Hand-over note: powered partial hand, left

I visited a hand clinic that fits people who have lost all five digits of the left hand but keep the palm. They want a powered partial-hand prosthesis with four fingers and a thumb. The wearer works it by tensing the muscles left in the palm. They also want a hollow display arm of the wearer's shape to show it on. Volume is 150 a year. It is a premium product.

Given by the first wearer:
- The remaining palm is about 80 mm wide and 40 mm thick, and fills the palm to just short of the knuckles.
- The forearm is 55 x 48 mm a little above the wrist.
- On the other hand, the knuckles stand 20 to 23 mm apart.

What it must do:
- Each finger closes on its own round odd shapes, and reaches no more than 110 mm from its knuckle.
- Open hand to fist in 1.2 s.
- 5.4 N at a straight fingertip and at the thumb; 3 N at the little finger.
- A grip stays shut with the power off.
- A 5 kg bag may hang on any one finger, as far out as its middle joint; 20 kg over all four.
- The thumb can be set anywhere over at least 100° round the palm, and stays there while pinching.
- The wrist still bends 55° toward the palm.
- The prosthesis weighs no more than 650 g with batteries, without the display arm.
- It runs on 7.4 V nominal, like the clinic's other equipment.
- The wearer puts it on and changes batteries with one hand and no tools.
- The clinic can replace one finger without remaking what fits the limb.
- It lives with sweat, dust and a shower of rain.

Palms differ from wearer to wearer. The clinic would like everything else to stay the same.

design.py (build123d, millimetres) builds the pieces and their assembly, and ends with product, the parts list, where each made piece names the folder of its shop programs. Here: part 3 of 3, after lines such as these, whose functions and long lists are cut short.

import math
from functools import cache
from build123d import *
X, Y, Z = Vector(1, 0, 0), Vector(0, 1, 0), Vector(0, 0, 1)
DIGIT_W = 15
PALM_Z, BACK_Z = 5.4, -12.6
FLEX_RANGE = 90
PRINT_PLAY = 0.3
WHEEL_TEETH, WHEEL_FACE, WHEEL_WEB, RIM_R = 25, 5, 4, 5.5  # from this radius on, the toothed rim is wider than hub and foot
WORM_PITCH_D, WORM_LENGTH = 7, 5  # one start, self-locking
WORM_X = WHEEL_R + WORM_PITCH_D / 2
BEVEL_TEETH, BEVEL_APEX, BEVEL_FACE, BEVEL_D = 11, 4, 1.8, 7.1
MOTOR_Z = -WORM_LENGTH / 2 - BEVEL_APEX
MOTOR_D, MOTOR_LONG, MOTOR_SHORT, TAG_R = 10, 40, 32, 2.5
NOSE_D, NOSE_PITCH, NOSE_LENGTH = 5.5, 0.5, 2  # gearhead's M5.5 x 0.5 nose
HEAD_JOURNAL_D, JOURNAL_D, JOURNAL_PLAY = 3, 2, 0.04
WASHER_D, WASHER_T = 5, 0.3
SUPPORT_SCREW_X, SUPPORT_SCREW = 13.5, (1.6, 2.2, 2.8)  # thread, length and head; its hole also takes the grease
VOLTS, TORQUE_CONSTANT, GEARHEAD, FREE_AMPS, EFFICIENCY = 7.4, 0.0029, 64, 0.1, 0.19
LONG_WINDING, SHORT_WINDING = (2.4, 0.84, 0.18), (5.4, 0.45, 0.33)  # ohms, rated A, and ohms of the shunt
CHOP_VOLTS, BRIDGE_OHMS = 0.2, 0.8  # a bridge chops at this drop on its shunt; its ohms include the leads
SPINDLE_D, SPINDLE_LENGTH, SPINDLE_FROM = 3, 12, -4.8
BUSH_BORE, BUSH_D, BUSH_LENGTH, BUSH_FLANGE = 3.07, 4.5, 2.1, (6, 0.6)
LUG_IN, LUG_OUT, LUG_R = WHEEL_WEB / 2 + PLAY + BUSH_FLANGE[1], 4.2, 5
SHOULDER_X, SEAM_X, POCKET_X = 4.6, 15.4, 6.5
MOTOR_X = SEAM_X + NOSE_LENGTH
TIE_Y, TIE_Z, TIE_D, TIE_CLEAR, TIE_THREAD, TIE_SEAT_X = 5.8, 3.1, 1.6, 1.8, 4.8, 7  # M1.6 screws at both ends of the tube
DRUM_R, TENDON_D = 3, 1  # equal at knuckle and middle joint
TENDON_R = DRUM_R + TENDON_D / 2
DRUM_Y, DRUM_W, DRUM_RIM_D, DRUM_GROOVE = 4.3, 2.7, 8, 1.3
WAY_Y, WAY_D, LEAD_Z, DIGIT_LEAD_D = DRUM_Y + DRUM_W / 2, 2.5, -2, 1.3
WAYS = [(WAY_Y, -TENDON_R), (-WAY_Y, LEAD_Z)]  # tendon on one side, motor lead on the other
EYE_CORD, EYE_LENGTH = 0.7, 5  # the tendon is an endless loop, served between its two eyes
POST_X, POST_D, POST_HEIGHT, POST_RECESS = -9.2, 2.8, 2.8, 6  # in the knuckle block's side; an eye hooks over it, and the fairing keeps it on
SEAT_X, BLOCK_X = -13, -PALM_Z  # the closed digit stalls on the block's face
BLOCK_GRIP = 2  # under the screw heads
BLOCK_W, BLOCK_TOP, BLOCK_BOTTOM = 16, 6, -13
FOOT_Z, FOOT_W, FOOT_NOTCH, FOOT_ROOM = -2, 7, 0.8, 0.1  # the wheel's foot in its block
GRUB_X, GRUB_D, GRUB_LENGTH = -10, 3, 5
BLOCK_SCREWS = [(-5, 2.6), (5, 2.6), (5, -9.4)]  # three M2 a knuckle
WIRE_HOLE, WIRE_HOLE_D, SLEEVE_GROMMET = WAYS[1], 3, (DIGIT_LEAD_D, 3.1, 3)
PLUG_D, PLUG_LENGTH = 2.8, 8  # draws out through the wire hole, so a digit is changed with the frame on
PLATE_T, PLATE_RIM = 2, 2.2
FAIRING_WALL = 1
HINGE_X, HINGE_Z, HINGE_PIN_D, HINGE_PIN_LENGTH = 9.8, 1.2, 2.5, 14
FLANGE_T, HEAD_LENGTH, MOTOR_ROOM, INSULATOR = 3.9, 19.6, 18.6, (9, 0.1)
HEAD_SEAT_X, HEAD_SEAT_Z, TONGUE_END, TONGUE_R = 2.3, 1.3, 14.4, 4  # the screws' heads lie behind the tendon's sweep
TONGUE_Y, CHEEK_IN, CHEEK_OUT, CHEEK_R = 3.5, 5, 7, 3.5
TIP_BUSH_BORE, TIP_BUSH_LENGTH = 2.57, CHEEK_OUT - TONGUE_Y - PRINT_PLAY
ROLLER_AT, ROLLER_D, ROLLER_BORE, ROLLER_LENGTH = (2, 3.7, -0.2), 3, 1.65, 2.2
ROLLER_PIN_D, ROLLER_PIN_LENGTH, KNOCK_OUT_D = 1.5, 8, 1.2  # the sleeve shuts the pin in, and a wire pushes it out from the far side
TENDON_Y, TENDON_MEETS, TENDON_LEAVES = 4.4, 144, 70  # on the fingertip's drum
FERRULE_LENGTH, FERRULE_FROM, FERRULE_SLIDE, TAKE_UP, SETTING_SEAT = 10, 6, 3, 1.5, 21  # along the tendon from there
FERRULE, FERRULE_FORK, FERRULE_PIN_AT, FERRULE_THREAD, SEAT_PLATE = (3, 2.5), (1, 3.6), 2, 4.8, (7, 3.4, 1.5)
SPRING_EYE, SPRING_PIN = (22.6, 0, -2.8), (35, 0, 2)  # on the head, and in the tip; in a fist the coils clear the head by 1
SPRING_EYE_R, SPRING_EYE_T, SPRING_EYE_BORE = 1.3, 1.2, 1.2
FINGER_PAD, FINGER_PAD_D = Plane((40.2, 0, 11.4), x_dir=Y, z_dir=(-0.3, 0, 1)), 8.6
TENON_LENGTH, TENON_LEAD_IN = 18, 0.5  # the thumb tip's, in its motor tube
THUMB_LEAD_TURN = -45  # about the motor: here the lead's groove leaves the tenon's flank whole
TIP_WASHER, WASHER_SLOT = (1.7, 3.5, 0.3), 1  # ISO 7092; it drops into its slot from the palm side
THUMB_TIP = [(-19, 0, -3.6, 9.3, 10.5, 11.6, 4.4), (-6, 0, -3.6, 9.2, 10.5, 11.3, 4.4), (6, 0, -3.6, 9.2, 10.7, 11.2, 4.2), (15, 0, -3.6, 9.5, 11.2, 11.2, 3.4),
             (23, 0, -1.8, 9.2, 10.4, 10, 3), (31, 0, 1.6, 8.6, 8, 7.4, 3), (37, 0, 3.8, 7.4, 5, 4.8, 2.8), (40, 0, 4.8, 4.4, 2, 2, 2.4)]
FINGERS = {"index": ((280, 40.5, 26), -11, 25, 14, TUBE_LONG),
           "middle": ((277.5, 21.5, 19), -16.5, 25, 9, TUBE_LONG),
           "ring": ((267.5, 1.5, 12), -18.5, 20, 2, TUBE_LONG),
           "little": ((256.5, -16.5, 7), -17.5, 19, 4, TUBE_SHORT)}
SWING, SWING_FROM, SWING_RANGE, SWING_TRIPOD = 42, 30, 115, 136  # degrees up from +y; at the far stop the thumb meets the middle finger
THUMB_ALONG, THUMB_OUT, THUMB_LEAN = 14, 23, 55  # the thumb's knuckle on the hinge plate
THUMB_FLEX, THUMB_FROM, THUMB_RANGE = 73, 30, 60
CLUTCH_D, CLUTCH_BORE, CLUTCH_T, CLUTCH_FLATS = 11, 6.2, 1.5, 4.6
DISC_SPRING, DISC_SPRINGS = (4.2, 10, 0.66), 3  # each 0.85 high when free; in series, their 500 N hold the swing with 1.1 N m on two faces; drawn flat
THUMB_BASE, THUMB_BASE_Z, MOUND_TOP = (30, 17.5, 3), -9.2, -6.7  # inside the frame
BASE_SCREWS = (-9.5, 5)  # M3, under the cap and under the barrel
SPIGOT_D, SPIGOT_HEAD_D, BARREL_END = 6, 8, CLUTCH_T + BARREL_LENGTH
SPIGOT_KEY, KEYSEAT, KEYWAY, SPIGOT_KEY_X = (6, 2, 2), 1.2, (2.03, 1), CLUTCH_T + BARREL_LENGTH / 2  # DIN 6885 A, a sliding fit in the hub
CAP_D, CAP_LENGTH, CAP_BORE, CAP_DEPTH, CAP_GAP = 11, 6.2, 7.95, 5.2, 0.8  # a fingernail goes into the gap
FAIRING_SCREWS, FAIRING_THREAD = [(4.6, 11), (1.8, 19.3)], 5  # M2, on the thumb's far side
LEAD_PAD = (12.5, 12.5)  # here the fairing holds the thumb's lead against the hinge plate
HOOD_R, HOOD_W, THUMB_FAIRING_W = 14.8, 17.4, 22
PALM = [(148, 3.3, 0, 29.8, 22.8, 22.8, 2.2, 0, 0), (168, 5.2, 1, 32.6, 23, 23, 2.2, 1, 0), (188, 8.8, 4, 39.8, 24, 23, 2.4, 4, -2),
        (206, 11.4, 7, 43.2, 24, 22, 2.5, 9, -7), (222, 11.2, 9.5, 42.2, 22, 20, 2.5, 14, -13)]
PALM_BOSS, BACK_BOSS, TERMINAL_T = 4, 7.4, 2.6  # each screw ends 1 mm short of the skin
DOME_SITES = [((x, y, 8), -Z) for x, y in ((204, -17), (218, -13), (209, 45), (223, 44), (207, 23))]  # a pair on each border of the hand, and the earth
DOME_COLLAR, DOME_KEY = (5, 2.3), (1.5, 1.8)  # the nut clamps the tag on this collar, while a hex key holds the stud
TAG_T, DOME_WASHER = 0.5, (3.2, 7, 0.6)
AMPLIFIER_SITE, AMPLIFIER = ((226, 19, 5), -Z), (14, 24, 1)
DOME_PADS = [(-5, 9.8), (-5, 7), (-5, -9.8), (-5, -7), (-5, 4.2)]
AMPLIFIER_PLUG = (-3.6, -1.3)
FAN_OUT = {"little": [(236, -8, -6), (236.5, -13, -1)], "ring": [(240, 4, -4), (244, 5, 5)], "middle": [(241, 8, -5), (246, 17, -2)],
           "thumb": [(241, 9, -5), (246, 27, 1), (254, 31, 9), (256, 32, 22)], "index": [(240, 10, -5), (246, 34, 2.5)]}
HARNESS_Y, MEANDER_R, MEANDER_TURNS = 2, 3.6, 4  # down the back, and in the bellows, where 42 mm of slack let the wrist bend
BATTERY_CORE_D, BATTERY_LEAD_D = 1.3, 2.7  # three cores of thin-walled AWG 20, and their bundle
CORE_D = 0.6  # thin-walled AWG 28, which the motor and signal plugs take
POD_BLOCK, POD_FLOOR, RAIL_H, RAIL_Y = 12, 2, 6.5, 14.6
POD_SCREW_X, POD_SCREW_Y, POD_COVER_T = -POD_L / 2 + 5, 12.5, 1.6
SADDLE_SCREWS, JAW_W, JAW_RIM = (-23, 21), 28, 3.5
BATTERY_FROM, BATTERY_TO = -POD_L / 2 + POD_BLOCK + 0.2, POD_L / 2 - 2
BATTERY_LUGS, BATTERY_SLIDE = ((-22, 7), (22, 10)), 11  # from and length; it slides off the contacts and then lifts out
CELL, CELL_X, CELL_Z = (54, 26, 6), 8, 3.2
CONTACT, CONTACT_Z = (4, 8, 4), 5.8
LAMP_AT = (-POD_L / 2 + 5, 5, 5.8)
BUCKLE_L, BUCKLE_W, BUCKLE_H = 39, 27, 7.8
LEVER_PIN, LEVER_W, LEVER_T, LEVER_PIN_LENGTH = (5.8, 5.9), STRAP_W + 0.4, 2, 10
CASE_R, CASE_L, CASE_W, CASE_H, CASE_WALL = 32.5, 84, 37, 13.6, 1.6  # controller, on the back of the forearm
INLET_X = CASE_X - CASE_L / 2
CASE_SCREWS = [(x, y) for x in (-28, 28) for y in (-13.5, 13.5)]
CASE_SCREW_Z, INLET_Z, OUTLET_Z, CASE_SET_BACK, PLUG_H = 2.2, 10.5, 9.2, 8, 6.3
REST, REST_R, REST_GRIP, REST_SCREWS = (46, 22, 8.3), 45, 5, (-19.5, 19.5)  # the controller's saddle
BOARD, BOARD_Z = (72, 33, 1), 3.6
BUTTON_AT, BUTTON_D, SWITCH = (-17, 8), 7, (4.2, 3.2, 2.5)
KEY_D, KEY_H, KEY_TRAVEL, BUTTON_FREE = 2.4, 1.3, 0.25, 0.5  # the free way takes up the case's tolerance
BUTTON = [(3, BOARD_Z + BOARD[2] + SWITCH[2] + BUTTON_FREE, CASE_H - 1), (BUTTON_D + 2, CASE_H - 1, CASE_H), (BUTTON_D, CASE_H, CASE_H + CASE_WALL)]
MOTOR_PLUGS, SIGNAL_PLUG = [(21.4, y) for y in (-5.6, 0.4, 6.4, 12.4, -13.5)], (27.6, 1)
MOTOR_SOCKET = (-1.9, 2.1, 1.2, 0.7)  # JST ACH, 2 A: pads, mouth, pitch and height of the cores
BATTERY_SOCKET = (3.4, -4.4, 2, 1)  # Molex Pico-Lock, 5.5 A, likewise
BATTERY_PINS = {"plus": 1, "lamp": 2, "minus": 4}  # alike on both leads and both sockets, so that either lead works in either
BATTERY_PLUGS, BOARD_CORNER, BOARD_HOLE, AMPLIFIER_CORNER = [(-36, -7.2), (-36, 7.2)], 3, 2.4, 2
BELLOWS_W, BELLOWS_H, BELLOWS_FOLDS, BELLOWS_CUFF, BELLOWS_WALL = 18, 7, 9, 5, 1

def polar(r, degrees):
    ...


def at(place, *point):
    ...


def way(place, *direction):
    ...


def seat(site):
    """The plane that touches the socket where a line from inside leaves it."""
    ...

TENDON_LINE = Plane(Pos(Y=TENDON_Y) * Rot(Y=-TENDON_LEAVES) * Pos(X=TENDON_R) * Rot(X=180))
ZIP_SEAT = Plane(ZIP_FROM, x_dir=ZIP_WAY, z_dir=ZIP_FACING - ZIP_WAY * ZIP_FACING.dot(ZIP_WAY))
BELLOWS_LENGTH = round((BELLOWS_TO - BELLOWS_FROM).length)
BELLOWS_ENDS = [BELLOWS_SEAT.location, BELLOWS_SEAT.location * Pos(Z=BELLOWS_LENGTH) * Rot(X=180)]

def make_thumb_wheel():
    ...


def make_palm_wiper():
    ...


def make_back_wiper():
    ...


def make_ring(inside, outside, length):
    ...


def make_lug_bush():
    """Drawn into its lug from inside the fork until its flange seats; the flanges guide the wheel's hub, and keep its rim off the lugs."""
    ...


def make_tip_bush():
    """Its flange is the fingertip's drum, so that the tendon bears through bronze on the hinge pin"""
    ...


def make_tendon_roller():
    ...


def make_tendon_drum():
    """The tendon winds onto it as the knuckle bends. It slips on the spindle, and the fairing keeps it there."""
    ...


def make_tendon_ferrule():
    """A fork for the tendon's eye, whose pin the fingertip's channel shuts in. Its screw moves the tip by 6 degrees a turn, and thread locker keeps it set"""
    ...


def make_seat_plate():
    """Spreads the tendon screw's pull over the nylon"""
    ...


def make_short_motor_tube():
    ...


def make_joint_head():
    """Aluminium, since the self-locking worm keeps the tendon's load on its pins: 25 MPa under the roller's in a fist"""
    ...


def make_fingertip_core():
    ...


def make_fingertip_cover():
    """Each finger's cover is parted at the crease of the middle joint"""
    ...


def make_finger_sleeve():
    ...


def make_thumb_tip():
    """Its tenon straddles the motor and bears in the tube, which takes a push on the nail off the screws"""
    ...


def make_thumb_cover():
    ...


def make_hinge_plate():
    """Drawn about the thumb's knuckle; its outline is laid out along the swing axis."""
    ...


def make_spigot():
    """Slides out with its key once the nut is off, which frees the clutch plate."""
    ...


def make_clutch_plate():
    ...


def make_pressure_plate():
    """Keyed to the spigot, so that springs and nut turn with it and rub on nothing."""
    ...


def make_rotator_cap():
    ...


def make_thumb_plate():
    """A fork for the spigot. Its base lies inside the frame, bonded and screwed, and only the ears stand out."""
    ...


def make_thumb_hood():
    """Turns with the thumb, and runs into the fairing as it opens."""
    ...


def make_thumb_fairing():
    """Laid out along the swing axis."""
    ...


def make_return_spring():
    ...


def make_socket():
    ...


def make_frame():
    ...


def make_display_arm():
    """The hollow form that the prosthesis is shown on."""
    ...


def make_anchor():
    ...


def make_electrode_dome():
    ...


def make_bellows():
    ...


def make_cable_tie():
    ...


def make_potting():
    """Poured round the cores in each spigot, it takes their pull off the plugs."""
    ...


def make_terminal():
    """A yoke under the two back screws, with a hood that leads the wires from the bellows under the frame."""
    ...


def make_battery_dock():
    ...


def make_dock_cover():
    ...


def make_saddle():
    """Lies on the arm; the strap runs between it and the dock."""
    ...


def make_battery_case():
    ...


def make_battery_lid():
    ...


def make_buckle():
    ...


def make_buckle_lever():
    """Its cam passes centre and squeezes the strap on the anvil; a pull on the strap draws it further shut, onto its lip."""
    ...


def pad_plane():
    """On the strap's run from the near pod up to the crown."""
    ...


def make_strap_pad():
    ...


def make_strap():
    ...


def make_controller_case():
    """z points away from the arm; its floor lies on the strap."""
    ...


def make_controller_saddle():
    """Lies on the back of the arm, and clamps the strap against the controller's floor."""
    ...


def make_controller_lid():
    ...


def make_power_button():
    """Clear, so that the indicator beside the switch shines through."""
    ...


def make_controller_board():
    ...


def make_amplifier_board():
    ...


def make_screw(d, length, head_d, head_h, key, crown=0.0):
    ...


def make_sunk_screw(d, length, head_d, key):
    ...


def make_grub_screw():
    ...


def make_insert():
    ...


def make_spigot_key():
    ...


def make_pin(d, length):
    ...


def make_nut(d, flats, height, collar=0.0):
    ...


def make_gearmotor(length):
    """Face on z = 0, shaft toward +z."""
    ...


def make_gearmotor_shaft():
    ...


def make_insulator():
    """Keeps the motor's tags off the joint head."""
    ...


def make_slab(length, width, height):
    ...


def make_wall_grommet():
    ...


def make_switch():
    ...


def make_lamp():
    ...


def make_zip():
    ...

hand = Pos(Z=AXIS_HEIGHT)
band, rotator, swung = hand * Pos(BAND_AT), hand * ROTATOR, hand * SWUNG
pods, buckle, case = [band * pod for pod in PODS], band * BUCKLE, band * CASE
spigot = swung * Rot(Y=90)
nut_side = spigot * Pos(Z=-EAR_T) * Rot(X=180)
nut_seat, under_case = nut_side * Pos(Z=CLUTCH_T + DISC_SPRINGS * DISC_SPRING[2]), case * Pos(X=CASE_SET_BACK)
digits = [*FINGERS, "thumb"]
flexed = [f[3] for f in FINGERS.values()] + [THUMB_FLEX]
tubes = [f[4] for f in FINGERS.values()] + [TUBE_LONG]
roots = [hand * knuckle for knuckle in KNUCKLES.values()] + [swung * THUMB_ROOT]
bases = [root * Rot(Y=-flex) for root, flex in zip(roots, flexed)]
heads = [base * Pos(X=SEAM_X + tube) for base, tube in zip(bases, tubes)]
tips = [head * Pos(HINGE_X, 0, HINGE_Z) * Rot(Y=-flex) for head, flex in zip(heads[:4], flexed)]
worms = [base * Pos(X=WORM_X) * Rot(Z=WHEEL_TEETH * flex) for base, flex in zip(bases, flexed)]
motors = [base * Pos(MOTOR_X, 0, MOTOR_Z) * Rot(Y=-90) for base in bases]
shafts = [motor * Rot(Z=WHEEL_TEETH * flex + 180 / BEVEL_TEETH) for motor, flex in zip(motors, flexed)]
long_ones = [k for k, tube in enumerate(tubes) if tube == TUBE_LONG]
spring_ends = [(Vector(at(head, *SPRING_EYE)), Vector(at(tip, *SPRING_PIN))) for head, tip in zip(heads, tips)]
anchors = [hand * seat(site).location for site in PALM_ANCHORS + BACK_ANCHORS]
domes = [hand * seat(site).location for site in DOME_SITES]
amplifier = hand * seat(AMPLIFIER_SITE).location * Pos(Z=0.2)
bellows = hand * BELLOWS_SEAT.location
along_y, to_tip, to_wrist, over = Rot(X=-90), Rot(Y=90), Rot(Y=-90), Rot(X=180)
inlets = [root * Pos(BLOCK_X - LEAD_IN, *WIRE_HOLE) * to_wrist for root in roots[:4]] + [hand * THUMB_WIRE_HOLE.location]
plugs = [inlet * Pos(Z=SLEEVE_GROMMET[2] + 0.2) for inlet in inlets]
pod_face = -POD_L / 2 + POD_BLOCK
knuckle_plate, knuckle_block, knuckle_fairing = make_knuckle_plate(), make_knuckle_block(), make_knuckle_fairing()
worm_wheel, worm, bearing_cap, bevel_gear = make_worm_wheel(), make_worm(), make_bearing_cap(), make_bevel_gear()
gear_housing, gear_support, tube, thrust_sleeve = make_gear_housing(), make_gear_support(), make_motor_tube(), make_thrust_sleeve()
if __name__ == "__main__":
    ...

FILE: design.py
    tendon_drum, tendon_roller, joint_head, return_spring = make_tendon_drum(), make_tendon_roller(), make_joint_head(), make_return_spring()
    tip_core, tip_cover, sleeve = make_fingertip_core(), make_fingertip_cover(), make_finger_sleeve()
    palm_wiper, back_wiper = make_palm_wiper(), make_back_wiper()
    tip_bush, seat_plate, insulator, ferrule_pin = make_tip_bush(), make_seat_plate(), make_insulator(), make_pin(ROLLER_PIN_D, FERRULE[1])
    tendon_ferrule, support_screw = make_tendon_ferrule(), make_sunk_screw(*SUPPORT_SCREW, 0.9)
    anchor, dome, shell_screw = make_anchor(), make_electrode_dome(), make_sunk_screw(2, 10, 4.5, 1.3)
    digit_plug, wall_grommet = make_pin(PLUG_D, PLUG_LENGTH), make_wall_grommet()
    dock, dock_cover, saddle, battery_case, battery_lid = make_battery_dock(), make_dock_cover(), make_saddle(), make_battery_case(), make_battery_lid()
    gearmotor, gearmotor_shaft = make_gearmotor(MOTOR_LONG), make_gearmotor_shaft()
    spindle, hinge_pin = make_pin(SPINDLE_D, SPINDLE_LENGTH), make_pin(HINGE_PIN_D, HINGE_PIN_LENGTH)
    roller_pin, spring_pin, buckle_pin = make_pin(ROLLER_PIN_D, ROLLER_PIN_LENGTH), make_pin(ROLLER_PIN_D, 10), make_pin(ROLLER_PIN_D, LEVER_PIN_LENGTH)
    bush, thrust_washer, saddle_insert = make_lug_bush(), make_ring(HEAD_JOURNAL_D + 0.1, WASHER_D, WASHER_T), make_insert()
    tube_screw, tip_screw, head_screw = (make_screw(TIE_D, length, 3, 1.6, 1.5) for length in (12, 8, 6))
    block_screw, fairing_screw, tapping_screw = make_screw(2, 6, 3.8, 2, 1.5), make_screw(2, 4, 4, 1.6, 1.3, 0.85), make_screw(2.2, 6.5, 4.2, 1.83, 1.4, 0.75)
    palm_screw, back_screw = make_screw(4, 6, 7.6, 2.2, 2.5, 1.9), make_screw(4, 12, 7.6, 2.2, 2.5, 1.9)
    grub_screw, saddle_screw, dome_nut, eyelet = make_grub_screw(), make_sunk_screw(2, 5, 4.5, 1.3), make_nut(3, 5.5, 1.5), make_ring(3.2, 7, TAG_T)
    dome_washer, disc_spring, cable_tie, potting = make_ring(*DOME_WASHER), make_ring(*DISC_SPRING), make_cable_tie(), make_potting()
    base_screw, rest_screw, tip_washer = make_sunk_screw(3, 5, 6.72, 2), make_screw(2, 8, 3.8, 2, 1.5), make_ring(*TIP_WASHER)
    cell, contact, lamp, grommet = make_slab(*CELL), make_slab(*CONTACT), make_lamp(), make_ring(*SLEEVE_GROMMET)

    assembly = Compound(children=[
        hand * make_display_arm(),  # Display arm-1
        hand * make_socket(),  # Socket-1
        hand * ZIP_SEAT.location * make_zip(),  # Zip-1
        hand * make_frame(),  # Frame-1
        *[place * anchor for place in anchors],  # Anchor
        *[place * Pos(Z=PALM_BOSS) * palm_screw for place in anchors[:2]],  # Palm screw
        *[place * Pos(Z=BACK_BOSS + TERMINAL_T) * back_screw for place in anchors[2:]],  # Back screw
        *[place * Pos(Z=-DOME_COLLAR[1]) * dome for place in domes],  # Electrode dome
        *[place * eyelet for place in domes],  # Eyelet
        *[place * Pos(Z=TAG_T) * dome_washer for place in domes],  # Dome washer
        *[place * Pos(Z=TAG_T + DOME_WASHER[2]) * dome_nut for place in domes],  # Dome nut
        amplifier * make_amplifier_board(),  # Amplifier board-1
        hand * make_terminal(),  # Terminal-1
        bellows * make_bellows(),  # Bellows-1
        *[hand * end * cable_tie for end in BELLOWS_ENDS],  # Cable tie
        *[hand * end * potting for end in BELLOWS_ENDS],  # Strain relief

        *[root * knuckle_plate for root in roots[:4]],  # Knuckle plate
        *[root * knuckle_block for root in roots[:4]],  # Knuckle block
        *[root * Pos(SEAT_X + BLOCK_GRIP, y, z) * to_tip * block_screw for root in roots[:4] for y, z in BLOCK_SCREWS],  # Knuckle screw
        *[place * grommet for place in inlets],  # Lead grommet
        *[place * digit_plug for place in plugs],  # Digit plug
        *[root * knuckle_fairing for root in roots[:4]],  # Knuckle fairing
        *[root * Pos(GRUB_X, 0, BLOCK_BOTTOM - FAIRING_WALL) * over * fairing_screw for root in roots[:4]],  # Fairing screw

        *[root * Pos(GRUB_X, 0, FOOT_Z + FOOT_W / 2 - FOOT_NOTCH + GRUB_LENGTH) * grub_screw for root in roots],  # Digit screw
        *[root * Rot(X=90) * worm_wheel for root in roots[:4]],  # Worm wheel
        roots[4] * Rot(X=90) * make_thumb_wheel(),  # Thumb wheel-1
        *[root * Pos(Y=SPINDLE_FROM) * along_y * spindle for root in roots],  # Spindle
        *[root * Pos(Y=DRUM_Y) * along_y * tendon_drum for root in roots[:4]],  # Tendon drum
        *[tip * TENDON_LINE.offset(FERRULE_FROM).location * tendon_ferrule for tip in tips],  # Tendon ferrule
        *[tip * TENDON_LINE.offset(FERRULE_FROM + FERRULE_PIN_AT).location * Pos(Y=-FERRULE[1] / 2) * along_y * ferrule_pin for tip in tips],  # Ferrule pin
        *[tip * TENDON_LINE.offset(SETTING_SEAT - SEAT_PLATE[2]).location * seat_plate for tip in tips],  # Seat plate
        *[tip * TENDON_LINE.offset(SETTING_SEAT).location * tip_screw for tip in tips],  # Tendon screw
        *[tip * Pos(Y=CHEEK_OUT) * Rot(X=90) * tip_bush for tip in tips],  # Tip bush
        *[base * gear_housing for base in bases],  # Gear housing
        *[base * palm_wiper for base in bases],  # Palm wiper
        *[base * back_wiper for base in bases],  # Back wiper
        *[base * Rot(X=turn) * Pos(Z=LUG_IN - BUSH_FLANGE[1] + BUSH_LENGTH) * over * bush for base in bases for turn in (-90, 90)],  # Lug bush
        *[base * gear_support for base in bases],  # Gear support
        *[base * bearing_cap for base in bases],  # Bearing cap
        *[base * Pos(SUPPORT_SCREW_X, 0, BACK_Z) * over * support_screw for base in bases],  # Support screw
        *[place * worm for place in worms],  # Worm
        *[place * Pos(Z=WORM_LENGTH / 2) * thrust_washer for place in worms],  # Thrust washer
        *[place * Pos(Z=-WORM_LENGTH / 2 - BEVEL_FACE) * over * thrust_sleeve for place in worms],  # Thrust sleeve
        *[place * Pos(Z=-WORM_LENGTH / 2) * over * bevel_gear for place in worms],  # Bevel gear
        *[place * Pos(Z=MOTOR_X - WORM_X - BEVEL_APEX) * bevel_gear for place in shafts],  # Bevel gear
        *[motors[k] * gearmotor for k in long_ones],  # Gearmotor
        *[shafts[k] * gearmotor_shaft for k in long_ones],  # Gearmotor shaft
        motors[3] * make_gearmotor(MOTOR_SHORT),  # Short gearmotor-1
        shafts[3] * gearmotor_shaft,  # Short gearmotor shaft-1
        *[bases[k] * tube for k in long_ones],  # Motor tube
        bases[3] * make_short_motor_tube(),  # Short motor tube-1
        *[base * Pos(TIE_SEAT_X, y, TIE_Z) * to_wrist * tube_screw for base in bases for y in (TIE_Y, -TIE_Y)],  # Tube screw
        *[head * Pos(HEAD_SEAT_X, y, TIE_Z) * to_tip * head_screw for head in heads[:4] for y in (TIE_Y, -TIE_Y)],  # Head screw
        *[heads[4] * Pos(FLANGE_T, y, TIE_Z) * to_tip * tip_washer for y in (TIE_Y, -TIE_Y)],  # Tip washer
        *[heads[4] * Pos(FLANGE_T + TIP_WASHER[2], y, TIE_Z) * to_tip * tip_screw for y in (TIE_Y, -TIE_Y)],  # Tip screw
        *[head * Pos(MOTOR_ROOM, 0, MOTOR_Z) * to_wrist * insulator for head in heads[:4]],  # Tag insulator
        *[head * joint_head for head in heads[:4]],  # Joint head
        *[head * Pos(ROLLER_AT) * along_y * tendon_roller for head in heads[:4]],  # Tendon roller
        *[head * Pos(ROLLER_AT[0], DIGIT_W / 2 - ROLLER_PIN_LENGTH, ROLLER_AT[2]) * along_y * roller_pin for head in heads[:4]],  # Roller pin
        *[head * Pos(HINGE_X, -HINGE_PIN_LENGTH / 2, HINGE_Z) * along_y * hinge_pin for head in heads[:4]],  # Hinge pin
        *[head * Pos(HINGE_X, 0, HINGE_Z) * sleeve for head in heads[:4]],  # Finger sleeve
        *[tip * tip_core for tip in tips],  # Fingertip core
        *[tip * tip_cover for tip in tips],  # Fingertip cover
        *[tip * Pos(SPRING_PIN) * Pos(Y=-5) * along_y * spring_pin for tip in tips],  # Spring pin
        *[Plane(a, z_dir=b - a).location * Pos(Z=SPRING_EYE_BORE / 2) * return_spring for a, b in spring_ends],  # Return spring

        rotator * make_thumb_plate(),  # Thumb plate-1
        *[rotator * Pos(x, 0, MOUND_TOP) * base_screw for x in BASE_SCREWS],  # Thumb plate screw
        spigot * make_spigot(),  # Spigot-1
        swung * Pos(SPIGOT_KEY_X, 0, SPIGOT_D / 2 - KEYSEAT) * make_spigot_key(),  # Spigot key-1
        spigot * make_clutch_plate(),  # Clutch plate-1
        nut_side * make_pressure_plate(),  # Pressure plate-1
        *[nut_side * Pos(Z=CLUTCH_T + k * DISC_SPRING[2]) * disc_spring for k in range(DISC_SPRINGS)],  # Rotator spring
        nut_seat * make_nut(4, 7, 3.2, 1.8),  # Rotator nut-1
        nut_seat * Pos(Z=CAP_GAP) * make_rotator_cap(),  # Rotator cap-1
        roots[4] * make_hinge_plate(),  # Hinge plate-1
        swung * make_thumb_fairing(),  # Thumb fairing-1
        *[swung * Pos(x, THUMB_FAIRING_W / 2, z) * along_y * shell_screw for x, z in FAIRING_SCREWS],  # Shell screw
        bases[4] * make_thumb_hood(),  # Thumb hood-1
        heads[4] * make_thumb_tip(),  # Thumb tip-1
        heads[4] * make_thumb_cover(),  # Thumb cover-1

        band * make_strap(),  # Strap-1
        band * pad_plane().location * make_strap_pad(),  # Strap pad-1
        buckle * make_buckle(),  # Buckle-1
        buckle * make_buckle_lever(),  # Buckle lever-1
        *[buckle * Pos(x, *LEVER_PIN) * to_tip * buckle_pin for x in (-BUCKLE_L / 2, BUCKLE_L / 2 - LEVER_PIN_LENGTH)],  # Buckle pin
        *[pod * dock for pod in pods],  # Battery dock
        *[pod * dock_cover for pod in pods],  # Dock cover
        *[pod * Pos(POD_SCREW_X, y) * over * tapping_screw for pod in pods for y in (POD_SCREW_Y, -POD_SCREW_Y)],  # Cover screw
        *[pod * Pos(LAMP_AT) * lamp for pod in pods],  # Charge lamp
        *[pod * Pos(pod_face - CONTACT[0] / 2, 0, CONTACT_Z - CONTACT[2] / 2) * contact for pod in pods],  # Dock contact
        *[pod * saddle for pod in pods],  # Saddle
        *[pod * Pos(X=x) * saddle_insert for pod in pods for x in SADDLE_SCREWS],  # Saddle insert
        *[pod * Pos(x, 0, POD_FLOOR) * saddle_screw for pod in pods for x in SADDLE_SCREWS],  # Saddle screw
        *[pod * battery_case for pod in pods],  # Battery case
        *[pod * battery_lid for pod in pods],  # Battery lid
        *[pod * Pos(CELL_X, 0, CELL_Z) * cell for pod in pods],  # Cell
        *[pod * Pos(BATTERY_FROM + CONTACT[0] / 2, 0, CONTACT_Z - CONTACT[2] / 2) * contact for pod in pods],  # Battery contact
        case * make_controller_case(),  # Controller case-1
        under_case * make_controller_saddle(),  # Controller saddle-1
        *[under_case * Pos(x, 0, 3) * saddle_insert for x in REST_SCREWS],  # Saddle insert
        *[under_case * Pos(x, 0, -REST_GRIP) * over * rest_screw for x in REST_SCREWS],  # Clamp screw
        case * make_controller_lid(),  # Controller lid-1
        case * Pos(Z=BOARD_Z) * make_controller_board(),  # Controller board-1
        case * Pos(*BUTTON_AT, BOARD_Z + BOARD[2]) * make_switch(),  # Power switch-1
        case * Pos(*BUTTON_AT, BUTTON[0][1] - BUTTON_FREE - KEY_H) * make_pin(KEY_D, KEY_H),  # Switch key-1
        case * Pos(BUTTON_AT) * make_power_button(),  # Power button-1
        *[case * Pos(x, y, CASE_SCREW_Z) * over * tapping_screw for x, y in CASE_SCREWS],  # Case screw
        *[pod * Pos(X=POD_SCREW_X) * wall_grommet for pod in pods],  # Wall grommet
        *[case * Pos(INLET_X, y, INLET_Z) * to_tip * wall_grommet for _, y in BATTERY_PLUGS],  # Wall grommet
    ])

    def each(name, count):
        return [f"{name}-{k + 1}" for k in range(count)]

    def of(k, *names):
        return [f"{name}-{k + 1}" for name in names]

    def share(k, name, count=2):
        return [f"{name}-{count * k + j + 1}" for j in range(count)]

    def put(copies, place=None, direction=None, travel=20, **more):
        step = {"put": [copies] if isinstance(copies, str) else copies, **more}
        return {**step, "from": tuple(Vector(way(place, *direction)).normalized()), "travel": travel} if place else step

    def from_inside(copy, place):
        return put(copy, path=[way(place, 0, 0, -10), tuple(Vector(at(hand, *PALM[0][:3])) - Vector(at(place, 0, 0, -10))), (-170, 0, 0)])

    def run(on, place, *points):
        return [[on, at(place, *point)] for point in points]

    bodies, joins, joints, couples, drives, springs, cables, digit_steps = {"hand": ["Display arm-1"]}, [], [], [], [], [], [], []
    bodies["thumb root"] = ["Hinge plate-1", "Spigot-1", "Spigot key-1", "Clutch plate-1", "Pressure plate-1", *each("Rotator spring", DISC_SPRINGS), "Rotator nut-1", "Rotator cap-1",
                            "Thumb fairing-1", "Thumb wheel-1", "Spindle-5", "Digit screw-5", *each("Shell screw", 2)]
    stops = [{"joint": "thumb swing", "at": end - SWING, "between": ["Hinge plate-1", "Thumb plate-1"]} for end in (SWING_FROM, SWING_FROM + SWING_RANGE)]
    joints.append({"name": "thumb swing", "type": "hinge", "on": "hand", "moves": "thumb root", "at": at(rotator, 0, 0, 0), "axis": way(rotator, 1, 0, 0),
                   "range": [SWING_FROM - SWING, SWING_FROM + SWING_RANGE - SWING], "holds_by": ["Clutch plate-1", "Thumb plate-1"]})

    for k, name in enumerate(digits):
        root, base, head, thumb = roots[k], bases[k], heads[k], name == "thumb"
        ground, link, end = "thumb root" if thumb else "hand", f"{name} base", f"{name} tip"
        wheel, mount = ("Thumb wheel-1", "Hinge plate-1") if thumb else of(k, "Worm wheel", "Knuckle block")
        pivot, housing, support, keep, fixing, screw, washer, spacer, bevel = of(
            k, "Spindle", "Gear housing", "Gear support", "Bearing cap", "Support screw", "Worm", "Thrust washer", "Thrust sleeve", "Bevel gear")
        motor, output, barrel = (of(long_ones.index(k), "Gearmotor", "Gearmotor shaft", "Motor tube") if k in long_ones
                                 else of(0, "Short gearmotor", "Short gearmotor shaft", "Short motor tube"))
        pinion, bushes = f"Bevel gear-{k + 6}", share(k, "Lug bush")
        palm_felt, back_felt = of(k, "Palm wiper", "Back wiper")
        bodies[link] = [housing, palm_felt, back_felt, support, keep, fixing, motor, barrel, *bushes, *share(k, "Tube screw")]
        bodies[f"{name} worm"] = [screw, washer, spacer, bevel]
        bodies[f"{name} motor"] = [output, pinion]
        # Flats drive both bevels, and the gears run in PTFE grease. The gearhead's nose and all screws in metal are set with thread locker
        joins += [[pivot, wheel, "press"], [spacer, screw, "press"], [pinion, output, "glue"], *[[b, housing, "press"] for b in bushes],
                  [palm_felt, housing, "glue"], [back_felt, housing, "glue"]]
        low, sweep_angle = (THUMB_FROM, THUMB_RANGE) if thumb else (0, FLEX_RANGE)
        joints += [{"name": name, "type": "hinge", "on": ground, "moves": link, "at": at(root, 0, 0, 0), "axis": way(root, 0, -1, 0),
                    "range": [low - flexed[k], low + sweep_angle - flexed[k]], **({"after": {"thumb": THUMB_FROM - THUMB_FLEX}} if name == "index" else {})},
                   {"name": f"{name} worm", "type": "hinge", "on": link, "moves": f"{name} worm", "at": at(base, WORM_X, 0, 0), "axis": way(base, 0, 0, 1)},
                   {"name": f"{name} motor", "type": "hinge", "on": link, "moves": f"{name} motor", "at": at(base, MOTOR_X, 0, MOTOR_Z), "axis": way(base, 1, 0, 0)}]
        couples += [{"follows": f"{name} worm", "drive": name, "ratio": WHEEL_TEETH, "between": [screw, wheel]},
                    {"follows": f"{name} motor", "drive": f"{name} worm", "ratio": -1, "between": [pinion, bevel]}]
        stops += [{"joint": name, "at": angle - flexed[k], "between": [housing, other]} for angle, other in ((low, wheel), (low + sweep_angle, mount))]
        ohms, rated_amps, shunt = LONG_WINDING if k in long_ones else SHORT_WINDING
        per_amp = TORQUE_CONSTANT * GEARHEAD * WHEEL_TEETH
        rated, peak = (round(amps * per_amp * EFFICIENCY, 2) for amps in (rated_amps, CHOP_VOLTS / shunt))
        free_speed = int(math.degrees((VOLTS - FREE_AMPS * (ohms + shunt + BRIDGE_OHMS)) / per_amp))
        drives.append({"joint": name, "by": [motor, output], "rated": rated, "peak": peak, "speed": free_speed})
        # The wheel's rim is wider than the gap between the bushes, so it goes in from the palm side, along its open stop, before the worm is there
        fork = [put(housing), *[put(b, path=[way(base, 0, -sign * BUSH_LENGTH, 0), way(base, -2 * LUG_R, 0, 0)]) for b, sign in zip(bushes, (1, -1))],
                put(back_felt, base, Z), put(wheel, base, Z, turn={"at": at(root, 0, 0, 0), "axis": way(root, 0, -1, 0), "angle": flexed[k] - low}), put(pivot, base, Y),
                put(palm_felt, base, Z)]
        steps = [put(support), put([motor, output], base, X), put(pinion, base, -X),
                 {"group": f"{name} worm", "steps": [put(screw), put(bevel, base, -Z), put(spacer, base, -Z)]}, put(f"@{name} worm", base, Z),
                 put(washer, base, Z), put(keep, base, Z), {"group": f"{name} fork", "steps": fork}, put(f"@{name} fork", base, -X), put(fixing, base, -Z)]
        closing = put(share(k, "Tube screw"), base, -X)
        if thumb:
            bodies[link] += ["Thumb tip-1", "Thumb cover-1", "Thumb hood-1", *each("Tip washer", 2), *each("Tip screw", 2)]
            joins += [["Thumb cover-1", barrel, "press"], ["Thumb hood-1", housing, "glue"]]
            steps += [put(barrel, base, X, 50), closing, put("Thumb tip-1", base, X, 25 + TENON_LENGTH), put(each("Tip washer", 2), base, Z, 8), put(each("Tip screw", 2), base, X, 45),
                      put("Thumb cover-1", base, X, 65), put("Thumb hood-1", base, -Z)]
        else:
            tip, channel = tips[k], tips[k] * TENDON_LINE.location
            drum, cap, roller, axle, pin, cuff, core, cover, peg, spring = of(k, "Tendon drum", "Joint head", "Tendon roller", "Roller pin", "Hinge pin",
                                                                              "Finger sleeve", "Fingertip core", "Fingertip cover", "Spring pin", "Return spring")
            ferrule, cross_pin, plate, setter, liner, film = of(k, "Tendon ferrule", "Ferrule pin", "Seat plate", "Tendon screw", "Tip bush", "Tag insulator")
            bodies[link] += [cap, roller, axle, pin, cuff, spring, film, *share(k, "Head screw")]
            bodies[end] = [core, cover, peg, ferrule, cross_pin, plate, setter, liner]
            joins += [[pin, cap, "press"], [film, cap, "glue"], [peg, core, "press"], [liner, core, "press"], [cuff, barrel, "press"], [cover, core, "press"]]
            joints.append({"name": f"{name} middle joint", "type": "hinge", "on": link, "moves": end, "at": at(tip, 0, 0, 0), "axis": way(tip, 0, -1, 0),
                           "range": [-flexed[k], FLEX_RANGE - flexed[k]]})
            # The tendon, a 1200 N loop of Vectran wound on a length jig, only pulls the tip shut; the spring opens it
            # Its soft eyes are drawn through housing and head with a wire, so it is changed with roller and pins in place
            couples.append({"follows": f"{name} middle joint", "drive": name, "ratio": 1, "cable": True})
            springs.append({"copy": spring, "from": [link, tuple(spring_ends[k][0])], "to": [end, tuple(spring_ends[k][1])]})
            round_axle = lambda r, y, *angles: [(polar(r, a)[0], y, polar(r, a)[1]) for a in angles]
            eyes = [(ground, root * Pos(POST_X, *WAYS[0]), POST_D), (end, channel * Pos(Z=FERRULE_FROM + FERRULE_PIN_AT) * to_tip, ROLLER_PIN_D)]
            throats = [run(on, place, (EYE_LENGTH, 0, 0)) for on, place, _ in eyes]
            cables.append({"d": TENDON_D, "finish": "black fabric", "through": [
                *throats[0], *run(ground, root, (-0.5, *WAYS[0])), *run(link, base, (SHOULDER_X, *WAYS[0]), (MOTOR_X, *WAYS[0])),
                *run(link, head * Pos(ROLLER_AT[0], 0, ROLLER_AT[2]), *round_axle((ROLLER_D + TENDON_D) / 2, TENDON_Y, 273, 300, TENDON_MEETS + 180)),
                *run(link, head * Pos(HINGE_X, 0, HINGE_Z), *round_axle(TENDON_R, TENDON_Y, TENDON_MEETS)),
                *run(end, tip, *round_axle(TENDON_R, TENDON_Y, TENDON_LEAVES)), *throats[1]]})
            cables += [{"d": EYE_CORD, "finish": "black fabric", "through": [*throat, *run(on, place, *round_axle((d + EYE_CORD) / 2, 0, 75, 128, 180, 232, 285)), *throat]}
                       for throat, (on, place, d) in zip(throats, eyes)]
            coil = Plane(spring_ends[k][0], z_dir=spring_ends[k][1] - spring_ends[k][0]).location
            steps += [{"group": f"{name} end", "steps": [
                          put(cap), put(film, base, -X), put(roller, base, -X, 8), put(axle, base, Y, 10), put(barrel, base, -X), put(share(k, "Head screw"), base, X),
                          {"group": f"{name} tip", "steps": [
                              put(core), put(liner, path=[way(tip, 0, -TIP_BUSH_LENGTH, 0), way(tip, -10, 0, 0)]), put(plate, tip, Y, 8),
                              {"group": f"{name} ferrule", "steps": [put(ferrule), put(cross_pin, tip, Y, 5)]},
                              put(f"@{name} ferrule", path=[way(channel, 0, 0, PRINT_PLAY - FERRULE_SLIDE), way(channel, 15, 0, 0)]), put(setter, channel, Z),
                              put(spring, coil, -Z, 35), put(peg, tip, Y)]},
                          put(f"@{name} tip", tip, X), put(pin, base, Y), put(cuff, base, -X, 55), put(cover, tip, (1, 0, 0.35), 50)]},
                      put(f"@{name} end", base, X, 50), closing, put(drum, base, Y, 8)]
        digit_steps.append({"group": name, "steps": steps})

    # Rails: 7.4 V from the two cells in series, through 5.5 A plugs and a resettable 5 A fuse to the load switch Q3, which gives VBAT; +3V3 from VBAT, 50 mA.
    # All five digits together draw 3.8 A of VBAT at their rated torque, and 5.05 A at the chopping limit.
    # The power button SW1 works the latch U7, which opens Q3 without the processor: that cuts the drives, the processor and the electrodes.
    # Index and middle motor: driver U3, plugs J1 and J2. Ring and little: U4, J3 and J4. Thumb: U5, J5. Each has a twisted pair, plugs of 2 A or more and a resettable fuse
    # that holds its rated current, and is chopped at 1.1 A, the little finger's at 0.6 A. Its current tells the stall, which ends after 0.2 s, and at half current on the open stop;
    # there are no encoders, and the worms need no brakes. Fresh cells are pulsed down to 7.4 V.
    # Five domes: twisted leads, amplifier board, four-core lead, J6. Batteries, each measured alone, and their lamps: three-core leads, J7 the lower cell and J8 the upper.
    def wire(colour, *runs, d=CORE_D):
        cables.append({"d": d, "finish": f"{colour} rubber", "through": [point for points in runs for point in points]})

    def bend(place, *handles, count=8):
        """A slack lead, from the first of these points to the last and drawn toward those between."""
        n = len(handles) - 1
        return run("hand", place, *[sum((Vector(p) * math.comb(n, j) * t ** j * (1 - t) ** (n - j) for j, p in enumerate(handles)), Vector())
                                    for t in (k / count for k in range(count + 1))])

    def over_socket(x, y, height):
        return at(seat(((x, y, 6), -Z)).location, 0, 0, height)

    def meander(shift):
        """Across and along the bellows: a quarter turn, half turns from side to side, and a quarter turn."""
        start = BELLOWS_LENGTH / 2 - (MEANDER_TURNS + 1) * MEANDER_R
        turns = [(1, -1, (0, 45, 90)), *[((-1) ** k, (-1) ** k, (-90, -45, 0, 45, 90)[k == 0:]) for k in range(MEANDER_TURNS)], (-1, 1, (-45, 0))]
        return [(centre * MEANDER_R + bulge * u, start + 2 * k * MEANDER_R + v)
                for k, (centre, bulge, angles) in enumerate(turns) for u, v in (polar(MEANDER_R + bulge * shift, a) for a in angles)]

    def through_bellows(y, row, shift):
        """In a bundle two cores wide and seven high."""
        lift = (row - 3) * CORE_D
        return run("hand", bellows * Pos(Y=-lift), (shift - y / 3, 0, -4), (shift, 0, 0.6), (shift, 0, BELLOWS_CUFF + 1), *[(u, 0, z) for u, z in meander(shift)],
                   (shift, 0, BELLOWS_LENGTH - BELLOWS_CUFF - 1), (shift, 0, BELLOWS_LENGTH), (shift + 2 * lift, lift + 2.7, BELLOWS_LENGTH + 9))

    on_board = case * Pos(Z=BOARD_Z + BOARD[2])
    for k, name in enumerate(digits):
        lane = HARNESS_Y + list(FAN_OUT).index(name) * CORE_D
        on_motor = heads[k] * Pos(Z=MOTOR_Z) * Rot(X=THUMB_LEAD_TURN if name == "thumb" else 0)
        rear = MOTOR_X + (MOTOR_LONG if k in long_ones else MOTOR_SHORT) - SEAM_X - tubes[k]
        splice = run(f"{name} base", on_motor, *([(-TENON_LENGTH - 1, -5.75, 0), (-4, -5.75, 0)] if name == "thumb" else [(-4, -5.7, 1.2)]))
        if name == "thumb":  # it crosses the swing's axis and then the knuckle's, so that neither move draws on it
            crossing = [*run("hand", inlets[k], (0, 0, -2)), *run("hand", rotator, (29, 4, -9), (26, 1.2, -2.8), (22, 0, 0)),
                        *run("thumb root", swung, (18, 1.6, 2), (15.4, 5.2, 5.4), (14, 5.3, 9), (LEAD_PAD[0] + 0.5, 5.15, LEAD_PAD[1]), (11.7, 5.4, 18.6), (12.2, WAY_Y, 21.2), (THUMB_ALONG, WAY_Y, THUMB_OUT))]
        else:  # it passes close to the knuckle's axis, and bends no tighter than R 6.5
            crossing = run("hand", roots[k], (BLOCK_X, *WIRE_HOLE))
        wire("black", run("hand", plugs[k], (0, 0, 0)), crossing, run(f"{name} base", bases[k], (SHOULDER_X, *WAYS[1]), (MOTOR_X, *WAYS[1])), splice, d=DIGIT_LEAD_D)
        (x, y), (pads, mouth, pitch, height) = MOTOR_PLUGS[k], MOTOR_SOCKET
        for sign, colour in ((1, "red"), (-1, "black")):
            lift, v = sign * CORE_D / 2, y - sign * pitch / 2  # red on pin 1
            back = run("hand", hand, over_socket(184, lane + 5, 2.5 + lift), over_socket(205, lane, 2.8 + lift), over_socket(230, lane, 2.4 + lift))
            back += run("hand", hand * Pos(lift, 0, -lift), *FAN_OUT[name])
            wire(colour, run("hand", on_board * Pos(x, v, height), (pads, 0, 0), (mouth, 0, 0), (mouth + 1.3, 0, 0.55)),
                 run("hand", on_board * Pos(X=x + mouth), (1.65, 0.97 * v, 2.5), (1.8, 0.8 * v, 5.4), (2.4, 0.7 * v, 6.8), (3.8, 0.55 * v, 7.3)),
                 through_bellows(y, k + 2, -lift), back, run("hand", plugs[k], (-lift, 0, PLUG_LENGTH + 2), (-lift, 0, PLUG_LENGTH)))
            wire(colour, splice[-1:], run(f"{name} base", on_motor, (0, -5.75, lift), (rear - 0.8, -5.75, lift), (rear + 0.7, -4.6, lift)),
                 run(f"{name} base", heads[k] * Pos(Z=MOTOR_Z), (rear + 0.7, -0.6, sign * TAG_R)))
    for k, colour in enumerate(("red", "black", "white", "yellow")):
        pin = k - 1.5
        wire(colour, run("hand", on_board * Pos(SIGNAL_PLUG) * Pos(Y=pin), (0, 0, 0), (0, 0, PLUG_H), (0.55, 0, PLUG_H + 1.3), (1.8, 0, PLUG_H + 1.8)),
             through_bellows(SIGNAL_PLUG[1] + pin, k % 2, -math.copysign(CORE_D / 2, pin)),
             run("hand", hand, over_socket(184, 11.5 + pin * CORE_D, 2.8), over_socket(205, 14 + pin * CORE_D, 3)),
             run("hand", amplifier, (-10, AMPLIFIER_PLUG[1] - pin * CORE_D, 3.2), (AMPLIFIER_PLUG[0], AMPLIFIER_PLUG[1] - 1.2 * pin, 1.5)))
    for place, ((x, y, _), _), pad in zip(domes, DOME_SITES, DOME_PADS):
        toward = math.copysign(1, AMPLIFIER_SITE[0][1] - y)
        by = [] if place is domes[4] else run("hand", hand, over_socket((x + 213) / 2, y + 7 * toward, 1), over_socket((x + 9 * 213) / 10, y + 14 * toward, 0.9))
        wire("red" if by else "black", run("hand", place, (0, -3.3 * toward, TAG_T / 2) if by else (3.3, 0, TAG_T / 2)), by, run("hand", amplifier, (pad[0] - 4, pad[1], 2.2), (*pad, 1.2)))
    for pod, sign, (x, y) in zip(pods, (1, -1), BATTERY_PLUGS):
        plus, minus = [Vector(pod_face - CONTACT[0], v, CONTACT_Z - 0.5) for v in (2.5, -2.5)]
        anode, cathode = [Vector(LAMP_AT) + (u, 0, -1) for u in (1.25, -1.25)]
        (pads, mouth, pitch, height), radius, seen = BATTERY_SOCKET, 3 * BATTERY_CORE_D, case.inverse() * pod
        for colour, pole, start, angle in (("red", "plus", plus, 30), ("black", "minus", minus, 150), ("black", "lamp", cathode, 270)):
            (u, v), pin = polar(0.75, angle), y + (2.5 - BATTERY_PINS[pole]) * pitch
            hole, inlet, socket = Vector(POD_SCREW_X + sign * u, sign * v, POD_COVER_T / 2), Vector(INLET_X + CASE_WALL / 2, y + u, INLET_Z - v), Vector(x + mouth, pin, BOARD_Z + BOARD[2] + height)
            turn = [hole + (sign * u * a / 90, sign * (radius - polar(radius, a)[0]), -polar(radius, a)[1]) for a in (30, 60, 90)]
            wire(colour, bend(pod, start, (start + hole) / 2 + Z * 2, hole + Z * 2.3, hole, count=4), run("hand", pod, *turn[:2]),
                 bend(case, at(seen, *turn[2]), at(seen, *turn[2] + Y * sign * 9), inlet + (-9, 2 * u - 20 * sign, -13), inlet - X * (15 - 2 * sign * u), inlet, count=14),
                 bend(case, inlet, inlet + X * 4, socket - X * 4, socket)[1:], run("hand", on_board, (x + pads, pin, height)), d=BATTERY_CORE_D)
        wire("red", run("hand", pod, plus, anode))
        for colour, v in (("red", 2.5), ("white", 0), ("black", -2.5)):  # only the charger reads the thermistor's white core
            wire(colour, run("hand", pod, (CELL_X - CELL[0] / 2, 2 * v, CONTACT_Z), (BATTERY_FROM + CONTACT[0], v, CONTACT_Z)))

    bodies["buckle lever"] = ["Buckle lever-1"]
    joints.append({"name": "buckle lever", "type": "hinge", "on": "hand", "moves": "buckle lever", "at": at(buckle, 0, *LEVER_PIN), "axis": way(buckle, -1, 0, 0),
                   "range": [0, 102], "holds_by": ["Buckle lever-1", "Strap-1"]})
    for name, stroke in (("power button", BUTTON_FREE + KEY_TRAVEL), ("switch key", KEY_TRAVEL)):
        bodies[name] = [f"{name.capitalize()}-1"]
        joints.append({"name": name, "type": "slide", "on": "hand", "moves": name, "at": at(case, *BUTTON_AT, CASE_H), "axis": way(case, 0, 0, -1), "range": [0, stroke]})
    joins += [["Socket-1", "Zip-1", "overmould"], ["Amplifier board-1", "Socket-1", "glue"], ["Thumb plate-1", "Frame-1", "glue"],
              *[[plate, "Frame-1", "glue"] for plate in each("Knuckle plate", 4)], *[[*of(k, "Lead grommet", "Knuckle block"), "press"] for k in range(4)],
              ["Lead grommet-5", "Frame-1", "press"], ["Rotator cap-1", "Rotator nut-1", "press"],
              ["Bellows-1", "Terminal-1", "press"], ["Bellows-1", "Controller case-1", "press"], ["Power switch-1", "Controller board-1", "solder"],
              *[[tie, "Bellows-1", "clamp"] for tie in each("Cable tie", 2)], ["Strain relief-1", "Controller case-1", "glue"], ["Strain relief-2", "Terminal-1", "glue"],
              ["Strap pad-1", "Strap-1", "sew"], ["Strap-1", "Buckle-1", "sew"], *[[pin, "Buckle-1", "press"] for pin in each("Buckle pin", 2)]]  # the strap is sewn to itself round the bar
    pod_steps = []

    for k, pod in enumerate(pods):
        tray, lid, pack, pads, shoe, hatch, led, pins, rest = of(k, "Battery case", "Battery lid", "Cell", "Battery contact", "Battery dock", "Dock cover",
                                                                 "Charge lamp", "Dock contact", "Saddle")
        joins += [[lid, tray, "glue"], [pack, tray, "glue"], [pads, tray, "glue"], [tray, shoe, "snap"], [led, shoe, "glue"], [pins, shoe, "glue"],
                  *[[nut, rest, "press"] for nut in share(k, "Saddle insert")]]
        pod_steps += [{"group": f"pod {k + 1}", "steps": [
                          put(rest), put(share(k, "Saddle insert"), pod, Z), put(shoe, pod, Z), put(share(k, "Saddle screw"), pod, Z), put(pins, pod, X),
                          put(led, pod, -Z), put(hatch, pod, -Z), put(of(k, "Wall grommet"), pod, -Z), put(share(k, "Cover screw"), pod, -Z),
                          {"group": f"battery {k + 1}", "steps": [put(tray), put(pads, pod, -X), put(pack, pod, Z), put(lid, pod, Z)]},
                          put(f"@battery {k + 1}", path=[way(pod, BATTERY_SLIDE, 0, 0), way(pod, 0, 0, 20)])]},
                      put(f"@pod {k + 1}", pod, Z, 30)]

    # On the bench the socket is fitted out, folded into the frame and screwed there; only then is it unzipped and drawn over the arm
    order = [put("Display arm-1"), put("Socket-1", in_place="opened"), put("Zip-1", in_place="opened"),
             *[from_inside(copy, place) for copy, place in zip(each("Electrode dome", 5), domes)],
             *[put(of(k, name), place, Z, 8) for k, place in enumerate(domes) for name in ("Eyelet", "Dome washer", "Dome nut")],
             put("Amplifier board-1", amplifier, Z, 10),
             {"group": "frame", "steps": [
                 put("Frame-1"), put("Digit plug-5", inlets[4], -Z, 30), put("Lead grommet-5", inlets[4], -Z),
                 put("Thumb plate-1", path=[way(rotator, 0, 0, -24), way(rotator, -70, 0, 0)]), put(each("Thumb plate screw", 2), rotator, Z),
                 *[put(of(k, "Knuckle plate"), path=[way(root, -PLATE_T - 0.2, 0, 0), way(root, x, y, 0), tuple(Vector(at(hand, *PALM[-1][:3])) - Vector(at(root, SEAT_X - 5 + x, y, -3))), (-70, 0, 0)])
                   for k, (root, (x, y)) in enumerate(zip(roots, [(0, -8)] + 3 * [(-4, 0)]))],
                 *[step for k, root in enumerate(roots[:4]) for step in (
                     put(of(k, "Knuckle block"), root, X, 30), put(share(k, "Knuckle screw", 3), root, X, 30), put(of(k, "Digit plug"), root, X, 30), put(of(k, "Lead grommet"), root, X, 30))],
                 *[step for k, root in enumerate(roots[:4]) for step in (
                     digit_steps[k], put(f"@{digits[k]}", root, X, 120), put(of(k, "Digit screw"), root, Z))],
                 *[step for k, root in enumerate(roots[:4]) for step in (put(of(k, "Knuckle fairing"), root, -Z, 30), put(of(k, "Fairing screw"), root, -Z))],
                 put("Hinge plate-1", swung, Z), put("Clutch plate-1", rotator, -Y),
                 {"group": "spigot", "steps": [put("Spigot-1"), put("Spigot key-1", swung, Z, 8)]}, put("@spigot", swung, X, 40),
                 *[put(copy, swung, -X) for copy in ("Pressure plate-1", *each("Rotator spring", DISC_SPRINGS), "Rotator nut-1", "Rotator cap-1")],
                 digit_steps[4], put("@thumb", roots[4], X, 30), put("Digit screw-5", roots[4], Z), put("Thumb fairing-1", swung, -X, 40), put(each("Shell screw", 2), swung, Y, 11)]},
             put("@frame", path=[(18, 1, 3.5), (21, 7.5, 4), (70, 12, 20)],
                 aside={copy: way(place, 0, 0, -8) for k, place in enumerate(domes) for copy in of(k, "Electrode dome", "Eyelet", "Dome washer", "Dome nut")}),
             *[from_inside(copy, place) for copy, place in zip(each("Anchor", 4), anchors)],
             *[put(copy, place, Z, 7) for copy, place in zip(each("Palm screw", 2), anchors)],
             put("Terminal-1", hand, -Z), *[put(copy, place, Z) for copy, place in zip(each("Back screw", 2), anchors[2:])],
             put("Strain relief-2", in_place="poured"), put("Bellows-1", bellows, -Z),
             {"group": "controller", "steps": [
                 put("Controller case-1"), put(share(2, "Saddle insert"), case, Z), put("Strain relief-1", in_place="poured"),
                 put("Controller board-1", case, Z), put(["Power switch-1", "Switch key-1"], case, Z), put("Power button-1", case, Z),
                 put(share(1, "Wall grommet"), case, Z), put("Controller lid-1", case, Z), put(each("Case screw", 4), case, -Z),
                 put("Controller saddle-1", case, -Z), put(each("Clamp screw", 2), case, -Z)]},
             put("@controller", bellows, -Z), put(each("Cable tie", 2), in_place="tied"), *pod_steps,
             {"group": "buckle", "steps": [put("Buckle-1"), put("Buckle lever-1", buckle, Z), put("Buckle pin-1", buckle, -X), put("Buckle pin-2", buckle, X)]}, put("@buckle", buckle, Z),
             put("Strap-1", in_place="threaded"), put("Strap pad-1", band, -X, 50)]  # the saddles' screws are tightened on it last

    BLACK, DARK, RUBBER = "#1f1f21 plastic", "#45433f plastic", "#2b2928 rubber"
    made = {"Display arm": ("PA12", "#dcc296 plastic"), "Socket": ("silicone", "#66605c rubber"), "Frame": ("PA12", "#08080a paint"),
            "Anchor": ("stainless steel 316", "stainless steel"), "Electrode dome": ("stainless steel 316", "stainless steel"), "Amplifier board": ("FR4", "green plastic"),
            "Terminal": ("PA12", BLACK), "Bellows": ("silicone", RUBBER),
            "Knuckle plate": ("stainless steel 304", "stainless steel"), "Knuckle block": ("aluminium 7075-T6", "aluminium"), "Knuckle fairing": ("PA12", BLACK),
            "Worm wheel": ("bronze CuAl10", "bronze"), "Thumb wheel": ("bronze CuAl10", "bronze"), "Lug bush": ("phosphor bronze", "bronze"),
            "Tendon drum": ("aluminium 7075-T6", "black anodised aluminium"), "Gear housing": ("aluminium 6061-T6", "aluminium"),
            "Palm wiper": ("fabric", "#8b8880 fabric"), "Back wiper": ("fabric", "#8b8880 fabric"),
            "Gear support": ("phosphor bronze", "bronze"), "Worm": ("stainless steel 420", "steel"), "Bearing cap": ("bronze CuAl10", "bronze"),
            "Thrust sleeve": ("stainless steel 303", "steel"), "Bevel gear": ("stainless steel 420", "steel"),
            "Motor tube": ("aluminium 6061-T6", "aluminium"), "Short motor tube": ("aluminium 6061-T6", "aluminium"),
            "Joint head": ("aluminium 6061-T6", "black anodised aluminium"), "Tendon roller": ("brass C360", "brass"), "Finger sleeve": ("silicone", RUBBER), "Fingertip core": ("PA12", BLACK),
            "Fingertip cover": ("silicone", RUBBER), "Return spring": ("spring steel", "steel"),
            "Tendon ferrule": ("stainless steel 303", "stainless steel"), "Seat plate": ("stainless steel 304", "stainless steel"), "Tip bush": ("phosphor bronze", "bronze"),
            "Thumb plate": ("aluminium 7075-T6", "black anodised aluminium"), "Spigot": ("stainless steel 303", "stainless steel"), "Clutch plate": ("phosphor bronze", "bronze"),
            "Rotator cap": ("acetal (POM)", BLACK), "Hinge plate": ("aluminium 7075-T6", "aluminium"), "Thumb fairing": ("PA12", BLACK), "Thumb hood": ("PA12", BLACK),
            "Thumb tip": ("PA12", BLACK), "Thumb cover": ("silicone", RUBBER), "Pressure plate": ("stainless steel 304", "stainless steel"),
            "Strap pad": ("fabric", "#141513 fabric"), "Controller saddle": ("PA12", DARK),
            "Strap": ("fabric", "#1c1b1a fabric"), "Buckle": ("PA12", "#33312e plastic"), "Buckle lever": ("PA12", "#33312e plastic"),
            "Battery dock": ("PA12", DARK), "Dock cover": ("PA12", BLACK), "Saddle": ("PA12", DARK), "Battery case": ("PA12", "#c9c7c0 paint"), "Battery lid": ("PA12", DARK),
            "Controller case": ("PA12", DARK), "Controller lid": ("PA12", DARK), "Controller board": ("FR4", "green plastic"), "Power button": ("acrylic", "clear")}
    pieces = {name: {"folder": name.lower().replace(" ", "_"), "material": material, "finish": finish} for name, (material, finish) in made.items()}
    pieces |= {name: {"bought": what} for name, what in {
        "Palm screw": "ISO7380 M4x6", "Back screw": "ISO7380 M4x12", "Dome nut": "ISO4035 M3", "Knuckle screw": "ISO4762 M2x6",
        "Fairing screw": "ISO7045 M2x4", "Digit screw": "ISO4026 M3x5", "Tube screw": "ISO4762 M1.6x12", "Head screw": "ISO4762 M1.6x6", "Tip screw": "ISO4762 M1.6x8",
        "Roller pin": "ISO2338 1.5x8", "Ferrule pin": "ISO2338 1.5x2.5", "Tendon screw": "ISO4762 M1.6x8", "Thumb plate screw": "ISO10642 M3x5", "Clamp screw": "ISO4762 M2x8",
        "Rotator nut": "ISO10511 M4", "Cover screw": "TAPPING 2.2x6.5", "Case screw": "TAPPING 2.2x6.5",
        "Saddle insert": "INSERT M2x3", "Saddle screw": "ISO10642 M2x5", "Shell screw": "ISO10642 M2x10"}.items()}
    for name in ("Palm screw", "Back screw", "Knuckle screw", "Digit screw", "Cover screw", "Dome nut"):
        pieces[name]["finish"] = "stainless steel"
    pieces["Thumb plate screw"]["finish"] = "blackened steel"
    for name, what, grams in (("Spindle", "hardened dowel pin ISO 8734 3 x 12", 0.67), ("Dome washer", "conical spring washer DIN 6796 M3, stainless", 0.14),
                              ("Hinge pin", "centre-grooved pin ISO 8742 2.5 x 14", 0.5), ("Buckle pin", "half-grooved pin ISO 8741 1.5 x 10", 0.14),
                              ("Spring pin", "grooved pin ISO 8740 1.5 x 10", 0.14), ("Spigot key", "parallel key DIN 6885 A 2 x 2 x 6, stainless", 0.16),
                              ("Tip washer", "plain washer ISO 7092 M1.6, stainless", 0.02)):
        pieces[name] = {"bought": what, "material": "steel", "finish": "steel", "grams": grams}
    nose = [{"male": True, "d": NOSE_D, "pitch": NOSE_PITCH, "from": [0, 0, 0], "to": [0, 0, NOSE_LENGTH]}]
    for name, watts, grams in (("Gearmotor", 3, 17), ("Short gearmotor", 2, 14)):
        unit = {"bought": f"10 mm DC gear motor {VOLTS} V {watts} W with 64:1 planetary gearbox", "material": "steel", "finish": "steel"}
        pieces |= {name: {**unit, "grams": grams, "threads": nose}, f"{name} shaft": {**unit, "grams": 0.3}}
    pieces |= {"Eyelet": {"bought": "stainless ring terminal M3", "material": "stainless steel", "finish": "steel", "grams": 0.13},
               "Thrust washer": {"bought": "thrust washer 3 x 5 x 0.3 of PEEK with PTFE", "material": "plastic", "finish": BLACK, "grams": 0.01},
               "Support screw": {"bought": "countersunk micro screw M1.6 x 2.2", "material": "stainless steel", "finish": "stainless steel", "grams": 0.04,
                                 "threads": [{"male": True, "d": SUPPORT_SCREW[0], "pitch": 0.35, "from": [0, 0, -0.6], "to": [0, 0, -SUPPORT_SCREW[1]]}]},
               "Digit plug": {"bought": "keyed inline micro connector, plug and socket, 2 way, 3 A", "material": "plastic", "finish": BLACK, "grams": 0.1},
               "Tag insulator": {"bought": "self-adhesive polyimide disc 9 x 0.1", "material": "plastic", "finish": "#b9762a plastic", "grams": 0.01},
               "Wall grommet": {"bought": "rubber grommet for a 4.2 hole in a 1.6 wall", "material": "rubber", "finish": RUBBER, "grams": 0.06},
               "Rotator spring": {"bought": "disc spring DIN 2093 10 x 4.2 x 0.6, 500 N", "material": "spring steel", "finish": "steel", "grams": 0.3},
               "Cable tie": {"bought": "cable tie 2.5 x 100", "material": "plastic", "finish": BLACK, "grams": 0.2, "flexible": True},
               "Strain relief": {"bought": "polyurethane potting resin", "material": "rubber", "finish": RUBBER, "grams": 0.35},
               "Lead grommet": {"bought": "silicone sleeve grommet 1.3 x 3.1 x 3", "material": "silicone", "finish": RUBBER, "grams": 0.03},
               "Zip": {"bought": "coil zip No. 3 with slider and cord loop", "material": "fabric", "finish": "#2e2b28 fabric", "grams": 1},
               "Cell": {"bought": "lithium polymer cell 602654, 3.7 V 800 mAh 10 C, with 8 A protection circuit and thermistor", "material": "cell", "finish": "aluminium", "grams": 17},
               "Battery contact": {"bought": "battery contact pad block, 3 way, 6 A", "material": "plastic", "finish": "brass", "grams": 0.4},
               "Dock contact": {"bought": "spring-loaded battery connector, 3 way, 6 A", "material": "plastic", "finish": "brass", "grams": 0.4},
               "Charge lamp": {"bought": "LED 3", "finish": "red plastic"}}
    for name, finish, grams in (("Power switch", "steel", 0.08), ("Switch key", BLACK, 0.01)):
        pieces[name] = {"bought": "tactile switch PTS810, 16 V 50 mA", "material": "plastic", "finish": finish, "grams": grams}

    def grip(fingers, thumb, index=None):
        angles = {name: fingers for name in FINGERS} | {"thumb": thumb} | ({} if index is None else {"index": index})
        return {name: angles[name] - flex for name, flex in zip(digits, flexed)}

    product = {
        "name": "Powered partial-hand prosthesis",
        "yearly": 150,
        "pieces": pieces, "bodies": bodies, "joins": joins, "joints": joints, "couples": couples, "drives": drives, "springs": springs, "cables": cables, "order": order,
        "stops": stops, "followers": [{"joint": "switch key", "between": ["Switch key-1", "Power button-1"], "toward": -1}],
        "tools": [*[{"on": f"Fingertip cover-{k + 1}", "at": at(tip, *FINGER_PAD.origin), "payload_kg": 0.55 if k in long_ones else 0.3} for k, tip in enumerate(tips)],
                  {"on": "Thumb cover-1", "at": at(heads[4], *THUMB_TIP[-2][:3]), "payload_kg": 0.55}],
        "show": [{"move": grip(0, THUMB_FROM), "seconds": 0.8},  # open
                 {"move": {"thumb swing": SWING_TRIPOD - SWING}, "seconds": 0.8},
                 {"move": grip(46, 34), "seconds": 1},  # tripod grip
                 {"move": grip(0, THUMB_FROM), "seconds": 0.8},
                 {"move": {"thumb swing": SWING_FROM - SWING}, "seconds": 0.8},
                 {"move": grip(85, 50), "seconds": 1.3},  # fist
                 {"move": grip(85, 50, index=0), "seconds": 1},  # point
                 {"move": dict.fromkeys([*digits, "thumb swing"], 0), "seconds": 1.2}],
        "stands": False, "mounted": ["Display arm-1"],
        "spec": {"grams": 560, "volts": VOLTS},
    }
